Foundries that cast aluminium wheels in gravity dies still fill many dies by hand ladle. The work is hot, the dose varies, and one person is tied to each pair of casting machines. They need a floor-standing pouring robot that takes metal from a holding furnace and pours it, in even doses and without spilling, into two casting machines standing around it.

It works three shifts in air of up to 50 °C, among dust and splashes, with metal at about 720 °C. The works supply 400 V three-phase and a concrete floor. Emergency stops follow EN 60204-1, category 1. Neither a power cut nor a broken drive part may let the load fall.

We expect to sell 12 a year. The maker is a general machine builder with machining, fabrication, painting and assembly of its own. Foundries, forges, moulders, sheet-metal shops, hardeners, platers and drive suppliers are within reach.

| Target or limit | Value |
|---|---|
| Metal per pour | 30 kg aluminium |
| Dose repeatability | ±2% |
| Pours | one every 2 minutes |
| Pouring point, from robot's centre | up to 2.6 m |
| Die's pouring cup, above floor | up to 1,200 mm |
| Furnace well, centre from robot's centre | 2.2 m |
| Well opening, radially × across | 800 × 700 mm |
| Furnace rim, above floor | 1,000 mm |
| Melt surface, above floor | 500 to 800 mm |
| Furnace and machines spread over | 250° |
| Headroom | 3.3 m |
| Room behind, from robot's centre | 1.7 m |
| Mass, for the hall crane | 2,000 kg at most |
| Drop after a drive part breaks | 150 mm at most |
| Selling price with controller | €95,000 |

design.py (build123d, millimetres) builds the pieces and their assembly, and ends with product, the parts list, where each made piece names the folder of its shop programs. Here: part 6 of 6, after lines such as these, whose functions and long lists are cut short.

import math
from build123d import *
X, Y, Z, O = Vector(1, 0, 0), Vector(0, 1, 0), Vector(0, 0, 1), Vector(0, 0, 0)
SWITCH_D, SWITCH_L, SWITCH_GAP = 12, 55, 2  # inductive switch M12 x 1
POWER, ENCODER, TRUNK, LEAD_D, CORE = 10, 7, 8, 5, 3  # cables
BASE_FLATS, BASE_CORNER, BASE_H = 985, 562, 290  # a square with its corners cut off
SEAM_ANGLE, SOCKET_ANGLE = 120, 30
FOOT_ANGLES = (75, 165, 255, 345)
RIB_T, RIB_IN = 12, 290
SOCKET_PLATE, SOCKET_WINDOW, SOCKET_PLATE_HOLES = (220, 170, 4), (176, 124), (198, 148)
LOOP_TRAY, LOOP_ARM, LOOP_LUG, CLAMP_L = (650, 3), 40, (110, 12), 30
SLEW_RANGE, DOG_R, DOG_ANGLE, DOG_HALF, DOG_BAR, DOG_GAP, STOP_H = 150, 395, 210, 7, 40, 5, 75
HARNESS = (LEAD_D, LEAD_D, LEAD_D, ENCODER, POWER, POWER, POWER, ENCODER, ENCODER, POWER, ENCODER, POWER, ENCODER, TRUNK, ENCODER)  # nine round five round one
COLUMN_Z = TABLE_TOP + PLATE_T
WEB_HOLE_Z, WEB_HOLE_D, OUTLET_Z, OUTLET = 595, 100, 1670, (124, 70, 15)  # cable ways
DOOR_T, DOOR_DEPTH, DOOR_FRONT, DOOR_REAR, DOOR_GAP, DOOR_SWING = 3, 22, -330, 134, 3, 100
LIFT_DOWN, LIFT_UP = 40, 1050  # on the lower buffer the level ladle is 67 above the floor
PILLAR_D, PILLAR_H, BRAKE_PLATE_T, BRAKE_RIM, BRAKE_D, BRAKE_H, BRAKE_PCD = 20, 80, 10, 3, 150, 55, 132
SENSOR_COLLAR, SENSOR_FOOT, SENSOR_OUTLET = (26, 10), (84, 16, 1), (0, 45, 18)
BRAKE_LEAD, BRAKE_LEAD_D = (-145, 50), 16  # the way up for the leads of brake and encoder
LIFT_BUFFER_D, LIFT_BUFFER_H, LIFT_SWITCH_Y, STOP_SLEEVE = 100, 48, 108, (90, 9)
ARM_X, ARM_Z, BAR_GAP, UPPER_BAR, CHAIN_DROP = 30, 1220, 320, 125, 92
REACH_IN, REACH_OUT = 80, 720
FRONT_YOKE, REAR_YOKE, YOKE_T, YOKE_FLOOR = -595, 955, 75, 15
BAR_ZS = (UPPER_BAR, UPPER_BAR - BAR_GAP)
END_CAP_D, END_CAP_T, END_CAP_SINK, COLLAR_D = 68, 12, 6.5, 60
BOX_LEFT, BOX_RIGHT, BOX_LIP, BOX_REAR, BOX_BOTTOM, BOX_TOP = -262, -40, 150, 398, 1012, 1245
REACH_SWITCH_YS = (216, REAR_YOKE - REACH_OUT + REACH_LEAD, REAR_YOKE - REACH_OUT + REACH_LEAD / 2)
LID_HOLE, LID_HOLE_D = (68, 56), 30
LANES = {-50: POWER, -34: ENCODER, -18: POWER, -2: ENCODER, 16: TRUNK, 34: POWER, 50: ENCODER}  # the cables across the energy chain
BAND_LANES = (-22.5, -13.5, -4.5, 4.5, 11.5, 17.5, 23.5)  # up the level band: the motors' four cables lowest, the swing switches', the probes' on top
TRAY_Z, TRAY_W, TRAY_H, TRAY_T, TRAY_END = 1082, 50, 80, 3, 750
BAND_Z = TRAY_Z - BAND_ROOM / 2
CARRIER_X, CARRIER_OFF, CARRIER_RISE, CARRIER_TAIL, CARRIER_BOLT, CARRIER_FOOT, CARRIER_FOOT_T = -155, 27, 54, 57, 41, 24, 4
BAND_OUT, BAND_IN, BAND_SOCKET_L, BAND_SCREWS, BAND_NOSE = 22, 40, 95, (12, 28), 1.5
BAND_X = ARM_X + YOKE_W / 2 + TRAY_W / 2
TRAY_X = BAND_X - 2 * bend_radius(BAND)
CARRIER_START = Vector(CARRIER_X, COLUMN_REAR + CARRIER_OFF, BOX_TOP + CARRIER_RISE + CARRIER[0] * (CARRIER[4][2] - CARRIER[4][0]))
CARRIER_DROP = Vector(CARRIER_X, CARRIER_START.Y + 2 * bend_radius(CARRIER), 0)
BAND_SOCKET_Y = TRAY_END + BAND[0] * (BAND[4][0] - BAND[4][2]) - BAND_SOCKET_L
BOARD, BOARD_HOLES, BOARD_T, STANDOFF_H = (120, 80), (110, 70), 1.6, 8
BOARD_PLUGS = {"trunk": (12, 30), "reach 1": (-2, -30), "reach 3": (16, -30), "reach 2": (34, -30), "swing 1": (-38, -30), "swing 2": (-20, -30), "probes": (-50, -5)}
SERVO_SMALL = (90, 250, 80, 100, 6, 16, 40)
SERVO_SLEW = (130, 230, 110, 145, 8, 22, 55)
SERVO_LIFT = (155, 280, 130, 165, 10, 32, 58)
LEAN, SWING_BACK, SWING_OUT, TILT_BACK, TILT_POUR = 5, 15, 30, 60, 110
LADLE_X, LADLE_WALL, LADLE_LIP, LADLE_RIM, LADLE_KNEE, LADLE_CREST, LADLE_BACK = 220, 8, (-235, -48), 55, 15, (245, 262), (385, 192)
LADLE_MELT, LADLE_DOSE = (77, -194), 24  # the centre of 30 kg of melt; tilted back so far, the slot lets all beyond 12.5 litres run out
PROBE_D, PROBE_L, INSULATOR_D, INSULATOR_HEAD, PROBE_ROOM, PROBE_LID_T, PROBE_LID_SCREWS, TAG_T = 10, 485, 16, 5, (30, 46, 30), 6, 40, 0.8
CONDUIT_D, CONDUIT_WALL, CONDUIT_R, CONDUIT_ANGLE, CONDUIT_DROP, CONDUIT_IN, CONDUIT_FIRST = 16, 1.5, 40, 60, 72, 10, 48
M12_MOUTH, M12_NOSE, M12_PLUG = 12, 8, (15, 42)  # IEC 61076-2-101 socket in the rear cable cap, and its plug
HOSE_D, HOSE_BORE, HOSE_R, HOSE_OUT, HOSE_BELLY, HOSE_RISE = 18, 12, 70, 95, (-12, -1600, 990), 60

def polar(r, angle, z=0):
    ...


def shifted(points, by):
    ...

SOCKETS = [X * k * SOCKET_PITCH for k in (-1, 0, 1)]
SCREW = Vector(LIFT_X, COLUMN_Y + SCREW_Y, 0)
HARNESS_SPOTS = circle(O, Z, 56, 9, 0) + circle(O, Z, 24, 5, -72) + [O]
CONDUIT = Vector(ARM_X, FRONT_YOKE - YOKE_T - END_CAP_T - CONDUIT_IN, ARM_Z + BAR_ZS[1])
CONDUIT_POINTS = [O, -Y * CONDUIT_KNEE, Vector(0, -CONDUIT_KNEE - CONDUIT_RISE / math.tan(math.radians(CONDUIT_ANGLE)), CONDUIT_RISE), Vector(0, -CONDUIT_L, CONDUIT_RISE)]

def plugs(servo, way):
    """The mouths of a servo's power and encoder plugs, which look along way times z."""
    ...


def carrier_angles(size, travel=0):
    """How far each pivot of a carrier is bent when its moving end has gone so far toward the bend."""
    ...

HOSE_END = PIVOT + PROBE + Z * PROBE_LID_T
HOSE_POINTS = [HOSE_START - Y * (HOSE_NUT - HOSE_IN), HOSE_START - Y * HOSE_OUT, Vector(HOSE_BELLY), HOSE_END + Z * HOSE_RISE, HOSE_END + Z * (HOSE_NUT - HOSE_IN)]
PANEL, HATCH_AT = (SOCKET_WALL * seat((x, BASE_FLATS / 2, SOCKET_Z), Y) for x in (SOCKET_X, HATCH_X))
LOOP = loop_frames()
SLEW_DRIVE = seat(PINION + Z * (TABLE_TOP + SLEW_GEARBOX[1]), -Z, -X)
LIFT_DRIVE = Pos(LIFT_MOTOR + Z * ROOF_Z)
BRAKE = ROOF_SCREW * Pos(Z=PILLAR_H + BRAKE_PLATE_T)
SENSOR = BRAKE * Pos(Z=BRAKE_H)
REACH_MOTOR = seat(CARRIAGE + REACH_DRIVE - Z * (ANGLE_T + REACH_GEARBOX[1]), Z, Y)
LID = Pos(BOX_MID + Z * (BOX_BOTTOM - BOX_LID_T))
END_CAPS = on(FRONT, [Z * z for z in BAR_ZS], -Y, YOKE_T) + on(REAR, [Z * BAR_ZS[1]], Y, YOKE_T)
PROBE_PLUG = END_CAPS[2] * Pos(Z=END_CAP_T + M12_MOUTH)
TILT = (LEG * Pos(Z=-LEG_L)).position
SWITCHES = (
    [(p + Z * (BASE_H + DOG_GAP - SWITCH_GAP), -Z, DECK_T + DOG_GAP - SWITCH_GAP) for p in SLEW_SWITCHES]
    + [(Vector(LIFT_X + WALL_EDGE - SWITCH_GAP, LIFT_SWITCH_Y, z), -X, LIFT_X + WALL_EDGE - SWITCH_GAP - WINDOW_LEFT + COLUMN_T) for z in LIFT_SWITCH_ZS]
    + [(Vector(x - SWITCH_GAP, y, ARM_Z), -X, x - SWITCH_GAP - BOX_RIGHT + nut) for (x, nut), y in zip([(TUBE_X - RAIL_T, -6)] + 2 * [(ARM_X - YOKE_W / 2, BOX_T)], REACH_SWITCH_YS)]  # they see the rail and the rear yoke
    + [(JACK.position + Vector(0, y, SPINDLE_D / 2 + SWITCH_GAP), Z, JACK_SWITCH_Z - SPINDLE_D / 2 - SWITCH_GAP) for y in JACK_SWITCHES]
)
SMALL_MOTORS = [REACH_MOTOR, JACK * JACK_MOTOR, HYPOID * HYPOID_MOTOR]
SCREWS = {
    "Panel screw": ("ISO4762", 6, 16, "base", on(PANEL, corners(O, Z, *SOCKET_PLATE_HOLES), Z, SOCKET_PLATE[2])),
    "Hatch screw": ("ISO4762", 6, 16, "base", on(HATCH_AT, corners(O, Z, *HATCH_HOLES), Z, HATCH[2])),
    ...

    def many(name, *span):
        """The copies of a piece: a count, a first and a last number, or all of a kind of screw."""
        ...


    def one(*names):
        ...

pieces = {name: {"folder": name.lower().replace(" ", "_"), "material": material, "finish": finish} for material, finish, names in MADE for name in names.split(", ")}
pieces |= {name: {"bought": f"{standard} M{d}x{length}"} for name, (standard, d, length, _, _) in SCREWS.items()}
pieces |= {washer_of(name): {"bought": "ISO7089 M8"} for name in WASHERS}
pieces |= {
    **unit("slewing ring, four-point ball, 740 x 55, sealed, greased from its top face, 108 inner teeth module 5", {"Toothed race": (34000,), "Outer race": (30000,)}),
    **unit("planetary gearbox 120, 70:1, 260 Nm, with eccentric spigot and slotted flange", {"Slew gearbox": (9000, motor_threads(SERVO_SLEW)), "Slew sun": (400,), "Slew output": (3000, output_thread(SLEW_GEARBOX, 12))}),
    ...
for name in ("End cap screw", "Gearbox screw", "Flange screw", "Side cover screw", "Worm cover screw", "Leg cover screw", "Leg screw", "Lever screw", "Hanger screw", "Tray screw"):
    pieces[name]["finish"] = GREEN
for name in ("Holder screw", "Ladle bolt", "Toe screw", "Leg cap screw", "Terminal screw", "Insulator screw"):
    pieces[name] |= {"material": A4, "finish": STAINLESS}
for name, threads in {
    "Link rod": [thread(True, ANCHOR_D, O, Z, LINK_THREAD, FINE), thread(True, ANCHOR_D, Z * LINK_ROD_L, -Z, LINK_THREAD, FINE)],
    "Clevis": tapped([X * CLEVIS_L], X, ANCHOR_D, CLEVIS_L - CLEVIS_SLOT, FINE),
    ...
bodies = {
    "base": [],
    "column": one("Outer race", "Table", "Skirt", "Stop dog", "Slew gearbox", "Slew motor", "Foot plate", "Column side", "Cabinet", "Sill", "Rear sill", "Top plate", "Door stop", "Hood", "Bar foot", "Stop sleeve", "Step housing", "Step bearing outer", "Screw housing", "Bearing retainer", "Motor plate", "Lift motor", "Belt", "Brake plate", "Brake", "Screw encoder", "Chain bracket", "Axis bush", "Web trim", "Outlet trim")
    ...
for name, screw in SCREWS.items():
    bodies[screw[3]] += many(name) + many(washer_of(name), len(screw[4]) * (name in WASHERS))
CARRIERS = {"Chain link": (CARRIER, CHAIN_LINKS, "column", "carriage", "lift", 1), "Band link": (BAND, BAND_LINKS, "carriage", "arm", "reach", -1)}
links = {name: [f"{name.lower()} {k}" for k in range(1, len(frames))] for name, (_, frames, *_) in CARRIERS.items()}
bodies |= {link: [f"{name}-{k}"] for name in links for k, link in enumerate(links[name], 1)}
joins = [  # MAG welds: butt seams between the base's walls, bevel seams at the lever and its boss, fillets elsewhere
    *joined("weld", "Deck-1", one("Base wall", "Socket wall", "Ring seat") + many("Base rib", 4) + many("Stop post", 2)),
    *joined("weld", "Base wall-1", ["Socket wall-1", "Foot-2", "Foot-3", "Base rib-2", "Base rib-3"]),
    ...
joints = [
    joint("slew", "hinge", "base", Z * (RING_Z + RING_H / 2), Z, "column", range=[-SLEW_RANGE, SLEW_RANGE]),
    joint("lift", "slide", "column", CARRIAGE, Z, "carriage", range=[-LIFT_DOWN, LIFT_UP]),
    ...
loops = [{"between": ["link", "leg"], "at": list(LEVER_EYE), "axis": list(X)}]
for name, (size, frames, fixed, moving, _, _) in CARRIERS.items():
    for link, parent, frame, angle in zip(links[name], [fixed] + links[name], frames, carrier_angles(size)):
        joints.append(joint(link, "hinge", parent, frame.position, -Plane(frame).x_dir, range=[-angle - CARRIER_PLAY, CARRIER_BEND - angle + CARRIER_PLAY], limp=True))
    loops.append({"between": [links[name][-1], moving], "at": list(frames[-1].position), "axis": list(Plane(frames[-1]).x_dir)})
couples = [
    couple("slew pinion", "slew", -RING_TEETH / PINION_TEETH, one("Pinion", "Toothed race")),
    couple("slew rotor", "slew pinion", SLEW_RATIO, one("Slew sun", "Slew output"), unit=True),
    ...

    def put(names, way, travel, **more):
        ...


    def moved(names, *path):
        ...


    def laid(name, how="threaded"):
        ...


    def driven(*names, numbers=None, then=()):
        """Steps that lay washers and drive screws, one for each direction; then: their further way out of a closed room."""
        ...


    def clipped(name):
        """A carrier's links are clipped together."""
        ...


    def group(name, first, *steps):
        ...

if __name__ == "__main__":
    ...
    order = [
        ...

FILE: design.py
        group("probes", "Probe block-1", put("Probe plate-1", X, 20), *driven("Probe block screw"), put(many("Insulator", 2), Z, 180), put("Insulator spacer-1", Z, 40), *driven("Insulator screw", then=[Z * 30]),
              put(many("Probe rod", 2), -Z, 200), put("End resistor-1", Z, 40), *driven("Terminal screw"), put("Probe lid-1", Z, 30), *driven("Probe lid screw")),
        put("@probes", -X, 80), *driven("Probe clamp screw"),
        moved("Conduit-1", -Y * 25, -Z * 200), moved("Conduit hanger-1", -Y * 25, -Z * 100), *driven("Hanger screw"), put("Hose fitting-1", -Y, 20), put("Hose fitting-2", Z, 20), laid("Probe hose-1"),
        group("lid", "Box lid-1", put("Grommet-1", -Z, 20), put(many("Standoff", 4), -Z, 20), put("Probe board-1", Z, 30), *driven("Board screw")),
        put("@lid", -Z, 60), *driven("Lid screw"),
        put("Chain bracket-1", Y, 50), put("Chain foot-1", Z, 50), *driven("Carrier screw", "Carrier foot screw"), *clipped("Chain link"),
        put("Tray plug-1", Y, 60), put("Band plug-1", Y, 60), *driven("Tray screw", "Band screw"), *clipped("Band link"),
        group("door", "Door-1", put(many("Hinge eye", 3) + many("Hinge pin", 3), Y, 50), put(one("Latch housing", "Latch handle"), -X, 60), put("Latch nut-1", X, 60), put("Latch cam-1", X, 20), *driven("Latch screw")),
        moved("@door", Y * 14, -X * 100),  # the pins are welded to the post before painting, and the open door is lowered onto them
    ]

    # The controller's cabinet (400 V, three-phase, 10 kVA) holds five servo drives, the buffered 24 V supplies and the two-channel stop circuit.
    # Its buttons on the fence and the pendant start a category 1 stop (EN 60204-1): the drives ramp down along the path, at 1.2 m/s2 on the
    # ladle (the melt spills at 2.7), and only at standstill, 2 s later at most, do the brakes close and the drives lose their torque. The fence's
    # gates stay locked until then. When the mains fail, the drives make the same ramp on their braking energy. The cabinet's leads plug into the base.
    #   Power socket: 400 V from the drives and 24 V 4 A for the brakes; each cable has three phases, earth and a brake pair
    #     drive 1, 4 A (10 A peak) -> slew motor, 4G1.5 + 2 x 1          drive 2, 7 A (16 A peak) -> lift motor, 4G1.5 + 2 x 1
    #     drives 3, 4, 5, 2 A (6 A peak) -> reach, swing, tilt motors, 4G1 + 2 x 0.5, through the energy chain; swing and tilt on through the band
    #     brake output 2, 24 V 1.7 A, switched by the stop circuit -> the brake on the lift screw, 2 x 1
    #   Encoder socket: 5 V 0.3 A and data from each drive, one screened cable to each motor, and one from the stop circuit to the lift screw's encoder
    #   Signal socket: 24 V 1 A from the controller's supply, on two shared poles, and its inputs
    #     four slew switches and two lift switches, 3 x 0.34 each
    #     the probe board, 10 x 0.34: supply, LEVEL, DRY and READY, and the three reach and two swing switches that it feeds and gathers
    #     from the board, a PUR cable for energy chains through the band to the socket in the rear yoke; from there, lying still, one glass-braided core to each rod
    # The stop circuit compares the lift screw's encoder with the motor's. When they differ by 2 mm, the belt has broken or jumped, and it drops the
    # screw's brake: the arm stands within 20 mm at dipping speed, and within 80 from full speed.
    # Each rod senses by itself against the bath, which the furnace earths: the first raises LEVEL, the second drops DRY, and either stops the lift.
    # If only one has answered when it stands, a rod or the bath's earth has failed, and the next dip is barred; without that earth, the melt still
    # raises LEVEL by joining the rods. READY is high while current flows through both cores and the end resistor. The lift dips only with READY
    # and DRY, at 50 mm/s over its last 60, at most to 25 below the last level it found, and never under a fixed limit over the furnace.
    # Past a slow-down switch of slew, lift or reach, an axis may only creep toward its buffer (5 degrees, 50 and 60 mm a second); one that is faster
    # is ramped down, and stands before the buffer without spilling. The slew's are latched until the dog passes back, and its end switches stop it.
    # After each pour the empty ladle is tipped gently against the tilt stop and the tilt is zeroed there, so that heat and wear in the chain leave the dose alone.
    # Each lead has its fuse or its drive's current limit in the cabinet, and the drives are limited to the peak loads under "drives".
    # Column, carriage and arm are earthed by their motors' earth cores, the base by its earth screw. The cables are tied to the
    # combs in the carriers' ends, and bound in a spiral wrap between the two bushes in the base; ties and wrap are left out

    def run(body, d, *corners, radius=None):
        """A cable's way on one body: straight from corner to corner, bent to three and a half diameters."""
        corners = [Vector(p) for p in corners]
        ways = [(b - a).normalized() for a, b in zip(corners, corners[1:])]
        marks = [(corners[0], ways[0])]
        for p, a, b in zip(corners[1:], ways, ways[1:]):
            cut = (radius or 3.5 * d) * math.tan(math.radians(a.get_angle(b)) / 2)
            marks += [(p - a * cut, a), (p + b * cut, b)] if cut > 0.5 else []
        return [[body, list(p), list(way)] for p, way in marks + [(corners[-1], ways[-1])]]

    def carried(name, lane):
        size, frames, *_ = CARRIERS[name]
        return [[link, list((frame * Pos(lane, 0, size[0] / 2)).position), list(Plane(frame).z_dir)] for link, frame in zip(links[name], frames)]

    def socket(k, pin):
        """From a socket's contacts into the base."""
        return [(PANEL * Pos(SOCKETS[k] + Vector(18 * (pin % 2) - 9, 12 * (pin // 2) - 18, z))).position for z in (SOCKET_PLATE[2] - 14, -90)]

    def plug(motor, servo, k, way=1, out=55):
        """Into a motor's power (0) or encoder (1) plug."""
        return [(motor * Pos(plugs(servo, way)[k] + Z * way * z)).position for z in (out, 0)]

    def riser(contacts, slot, x, *corners):
        """From its socket through the clamp, round the loop, whose 2 m take the slew, up the axis and through the web into the cabinet."""
        d, p = HARNESS[slot], HARNESS_SPOTS[slot]
        z, clamp = WEB_HOLE_Z + p.X, [(LOOP[-1] * Pos(p - Z * (CLAMP_L + out))).position for out in (50, 0)]
        slack = [["base" if frame.position.Z < BASE_H else "column", list((frame * Pos(p)).position), list(Plane(frame).z_dir)] for frame in LOOP[::-1]]
        return run("base", d, *socket(*contacts), *clamp) + slack + run("column", d, p + Z * COLUMN_Z, p + Z * z, (x, p.Y, z), *corners)

    def chained(contacts, slot, lane):
        """On up the cabinet, out at its back and over the energy chain."""
        x = CARRIER_X + lane
        return riser(contacts, slot, x, (x, HARNESS_SPOTS[slot].Y, 700), (x, 80, 950), (x, 80, OUTLET_Z - 65), (x, CARRIER_START.Y, OUTLET_Z + 40), CARRIER_START + Vector(lane, 0, -20)) + carried("Chain link", lane)

    def banded(d, lane, *corners):
        """From the box through the tray and the band."""
        z = BAND_Z + lane
        return run("carriage", d, *corners, (TRAY_X, 290, z), (TRAY_X, TRAY_END, z)) + carried("Band link", lane)

    def up_the_yoke(d, lane, y, *corners, x=BAND_X):
        return run("arm", d, (BAND_X, BAND_SOCKET_Y + BAND_SOCKET_L, BAND_Z + lane), (x, y, BAND_Z + lane), *corners)

    drop = lambda lane, *zs: [CARRIER_DROP + Vector(lane, 0, z) for z in (BOX_TOP + 20, *zs)]
    terminal = lambda name, *zs: [(LID * Pos(Vector(BOARD_PLUGS[name]) + Z * (STANDOFF_H + BOARD_T + z))).position for z in zs]
    tail = lambda k, out: [SWITCHES[k - 1][0] + SWITCHES[k - 1][1] * (SWITCH_L + z) for z in (out, 0)]
    GAP_Z, BRAKE_Z, EXIT = ARM_Z + 64, BRAKE.position.Z + 35, (LID * Pos(*LID_HOLE)).position
    ways = []
    for k, d in enumerate((POWER, ENCODER)):
        slew, lift, reach = plug(SLEW_DRIVE, SERVO_SLEW, k), plug(LIFT_DRIVE, SERVO_LIFT, k, -1, 1500), plug(REACH_MOTOR, SERVO_SMALL, k, out=110 - 25 * k)
        ways += [(d, riser((k, 0), 6 + k, slew[0].X, *slew)), (d, riser((k, 1), 5 + 3 * k, lift[0].X, (lift[0].X, -10 - 8 * k, 750), *lift))]
        lane, out = list(LANES)[5 + k], EXIT + X * (10 * k - 4)
        ways.append((d, chained((k, 2), 4 - k, lane) + run("carriage", d, *drop(lane, 1170), out + Z * 70, (out.X, out.Y, reach[0].Z), (reach[0].X, 200, reach[0].Z), *reach)))
        for n, motor in enumerate(SMALL_MOTORS[1:]):
            rank, lane = 2 * n + k, list(LANES)[2 * n + k]
            level, y, gap, top = BAND_LANES[rank], 909 + 12 * rank, 1063 + 12 * rank, GAP_Z + 18 - 12 * rank
            way = chained((k, 3 + n), 9 + rank, lane) + banded(d, level, *drop(lane, 1195))
            mouth, inside = plug(motor, SERVO_SMALL, k)[1], BOX_RIGHT - 2 + 12 * k  # it keeps inside the energy chain until it is level with its plug
            ways.append((d, way + up_the_yoke(d, level, y, (BAND_X, y, top), (BAND_X, gap, top), (55, gap, GAP_Z), (inside, gap, GAP_Z), (inside, mouth.Y, mouth.Z), mouth)))
    ways.append((TRUNK, chained((2, 0), 13, list(LANES)[4]) + run("carriage", TRUNK, *drop(list(LANES)[4], 1190), *terminal("trunk", 70, 0))))
    for contacts, slot, x, end in (((0, 5), 0, BRAKE_LEAD[0] + 4, SCREW + Vector(0, BRAKE_D / 2, BRAKE_Z)), ((1, 5), 14, BRAKE_LEAD[0] - 3, SENSOR.position + SENSOR_OUTLET)):
        ways.append((HARNESS[slot], riser(contacts, slot, x, (x, HARNESS_SPOTS[slot].Y, 720), (x, BRAKE_LEAD[1], 950), (x, BRAKE_LEAD[1], end.Z), (SCREW.X, 0, end.Z), end)))
    for k, round_ribs in enumerate(([], [], [polar(RIB_IN - 20, SOCKET_ANGLE - 20, 170), polar(RIB_IN - 20, FOOT_ANGLES[3], 170)], [polar(RIB_IN - 20, FOOT_ANGLES[0], 170)])):
        low = tail(1 + k, 60)
        ways.append((LEAD_D, run("base", LEAD_D, *socket(2, (1, 2, 5, 6)[k]), *[polar(DOG_R - 60, SOCKET_ANGLE, low[0].Z + 30)] * (k == 0), *round_ribs, *low)))
    for k in range(len(REACH_SWITCH_YS)):
        ways.append((LEAD_D, run("carriage", LEAD_D, *terminal(f"reach {k + 1}", 0, 90), *tail(7 + k, 30))))
    bar, lane = ARM_Z + BAR_ZS[1], BAND_LANES[6]
    down = [(BAND_X - 14, 960, bar), (BAND_X - 14, 1135, bar), (ARM_X, 1135, bar), (PROBE_PLUG * Pos(Z=M12_PLUG[1])).position]
    ways.append((LEAD_D, banded(LEAD_D, lane, *terminal("probes", 0, 85)) + up_the_yoke(LEAD_D, lane, 960, *down, x=BAND_X - 14)))
    for k in (0, 1):
        side = tail(5 + k, 25 + 12 * k)
        ways.append((LEAD_D, riser((2, 3 + k), 1 + k, side[0].X, (side[0].X, LIFT_SWITCH_Y, 750), *side)))
        back, lane = tail(10 + k, 65 + 10 * k), BAND_LANES[4 + k]
        ways.append((LEAD_D, banded(LEAD_D, lane, *terminal(f"swing {k + 1}", 0, 80)) + up_the_yoke(LEAD_D, lane, 950 + 8 * k, (BAND_X + 13, 950 + 8 * k, 1440), *back, x=BAND_X + 13)))
        aside = X * (4 * k - 2)
        screw = (SCREWS["Terminal screw"][4][k] * Pos(Z=5)).position
        way = run("arm", CORE, (END_CAPS[2] * Pos(Z=END_CAP_T - 2)).position + aside, Vector(ARM_X, REAR_YOKE, bar) + aside)
        way += run("arm", CORE, *shifted(CONDUIT_POINTS, CONDUIT + aside), radius=CONDUIT_R) + run("arm", CORE, *shifted(HOSE_POINTS, aside), radius=HOSE_R)
        ways.append((CORE, way + [["arm", list(HOSE_END + aside - Z * PROBE_LID_T), list(-Z)], ["arm", list(screw), list((screw - HOSE_END).normalized())]]))
    cables = [{"d": d, "finish": "#8d8f86 rubber" if d > LEAD_D else "#34507a rubber", "through": [[body, [round(v, 1) for v in p], [round(v, 3) for v in along]] for body, p, along in way]} for d, way in ways]

    POUR_SWING, POUR_FROM, POUR_TO = 22, 15, 70

    def pouring(tipped):
        """Reach and lift follow the tilt, so that the ladle turns about its lip, over the die's cup."""
        lip = lambda angle: Vector(0, *LADLE_LIP).rotate(Axis.X, angle)
        stray = lip(tipped) - lip(POUR_FROM)
        return {"tilt": round(POUR_SWING + tipped, 1), "reach": round(510 + stray.Y, 1), "lift": round(700 - stray.Z, 1)}

    # one pouring cycle: rise, slew to the furnace, dip, dose, carry to the die, pour, come home
    POUR = pouring(POUR_TO)
    CYCLE = [
        ({"lift": 550}, 0.9),
        ({"slew": -100, "reach": 400}, 1.1),
        ({"lift": 330, "tilt": -40}, 0.7),  # the probes touch and the lift stops; the ladle fills through its slot
        ({"tilt": -LADLE_DOSE}, 0.5),  # the slot lies 10 under the melt, the leg's foot 90 above it
        ({"lift": 700}, 0.7),
        ({"slew": 55, "reach": 510, "swing": POUR_SWING, "tilt": POUR_SWING}, 1.3),  # level, with 80 of freeboard
        (pouring(POUR_FROM), 0.3),  # the melt comes up to the lip
        (POUR, 1.2),
        ({"slew": 0, "lift": 0, "reach": 0, "swing": 0, "tilt": 0}, 1.4),
    ]
    show, pose = [], dict.fromkeys(("slew", "lift", "reach", "swing", "tilt"), 0)
    for goal, seconds in CYCLE:
        start, count = dict(pose), round(max(abs(goal.get(axis, pose[axis]) - pose[axis]) for axis in ("lift", "reach")) / 45) + 3
        for step in range(1, count + 1):
            now = {axis: round(start[axis] + (goal[axis] - start[axis]) * math.sin(step / count * math.pi / 2) ** 2, 1) for axis in goal}
            if goal is POUR:
                now = pouring(now["tilt"] - POUR_SWING)
            for name, (size, _, _, _, axis, way) in CARRIERS.items():
                bent = zip(links[name], carrier_angles(size, way * now.get(axis, pose[axis])), carrier_angles(size))
                now |= {link: round(angle - rest, 2) for link, angle, rest in list(bent)[1:-1]}
            show.append({"move": {key: value for key, value in now.items() if value != pose.get(key, 0)}, "seconds": round(seconds / count, 3), "steady": True})
            pose |= now

    product = {
        "name": "Foundry ladling robot for gravity casting of wheels",
        "yearly": 12,
        "pieces": pieces,
        "bodies": bodies,
        "joins": joins,
        "joints": joints,
        "couples": couples,
        "loops": loops,
        "stops": [
            {"joint": "lift", "at": -LIFT_DOWN, "between": ["Lift cap-3", "Lift buffer-1"]},
            {"joint": "lift", "at": LIFT_UP, "between": ["Lift cap-2", "Lift buffer-2"]},
            {"joint": "reach", "at": -REACH_IN, "between": ["Front collar-1", "Arm cap-2"]},
            {"joint": "reach", "at": REACH_OUT, "between": ["Rear collar-1", "Arm cap-4"]},
            {"joint": "tilt", "at": TILT_POUR, "between": one("Ladle holder", "Tilt stop")},
            {"joint": "door", "at": DOOR_SWING, "between": one("Door", "Door stop")},
            {"joint": "latch", "at": 0, "between": one("Latch handle", "Latch housing")},
            {"joint": "latch", "at": 90, "between": one("Latch handle", "Latch housing")},
        ],
        "drives": [
            {"joint": "slew", "by": one("Slew motor", "Slew rotor"), "rated": 1000, "peak": 2000, "speed": 45, "brake": True},
            {"joint": "lift", "by": one("Lift motor", "Lift rotor"), "rated": 9000, "peak": 14000, "speed": 250, "brake": True},
            {"joint": "reach", "by": one("Servo motor", "Servo rotor"), "rated": 1300, "peak": 2500, "speed": 500, "brake": True},
            {"joint": "swing", "by": ["Servo motor-2", "Servo rotor-2"], "rated": 700, "peak": 1200, "speed": 15, "brake": True},
            {"joint": "tilt", "by": ["Servo motor-3", "Servo rotor-3"], "rated": 90, "peak": 200, "speed": 40, "brake": True, "with": "swing"},
        ],
        "tools": [{"on": "Ladle-1", "at": list(TILT + Vector(LADLE_X, *LADLE_MELT)), "payload_kg": 30}],
        "tolerances": {"together": [["Ladle shaft", "Ladle holder"]]},
        "order": order,
        "cables": cables,
        "show": show,
        "stands": False,
        "mounted": many("Foot", 4) + many("Floor stud", 8),
        "spec": {"grams": 1570000, "volts": 400},
    }
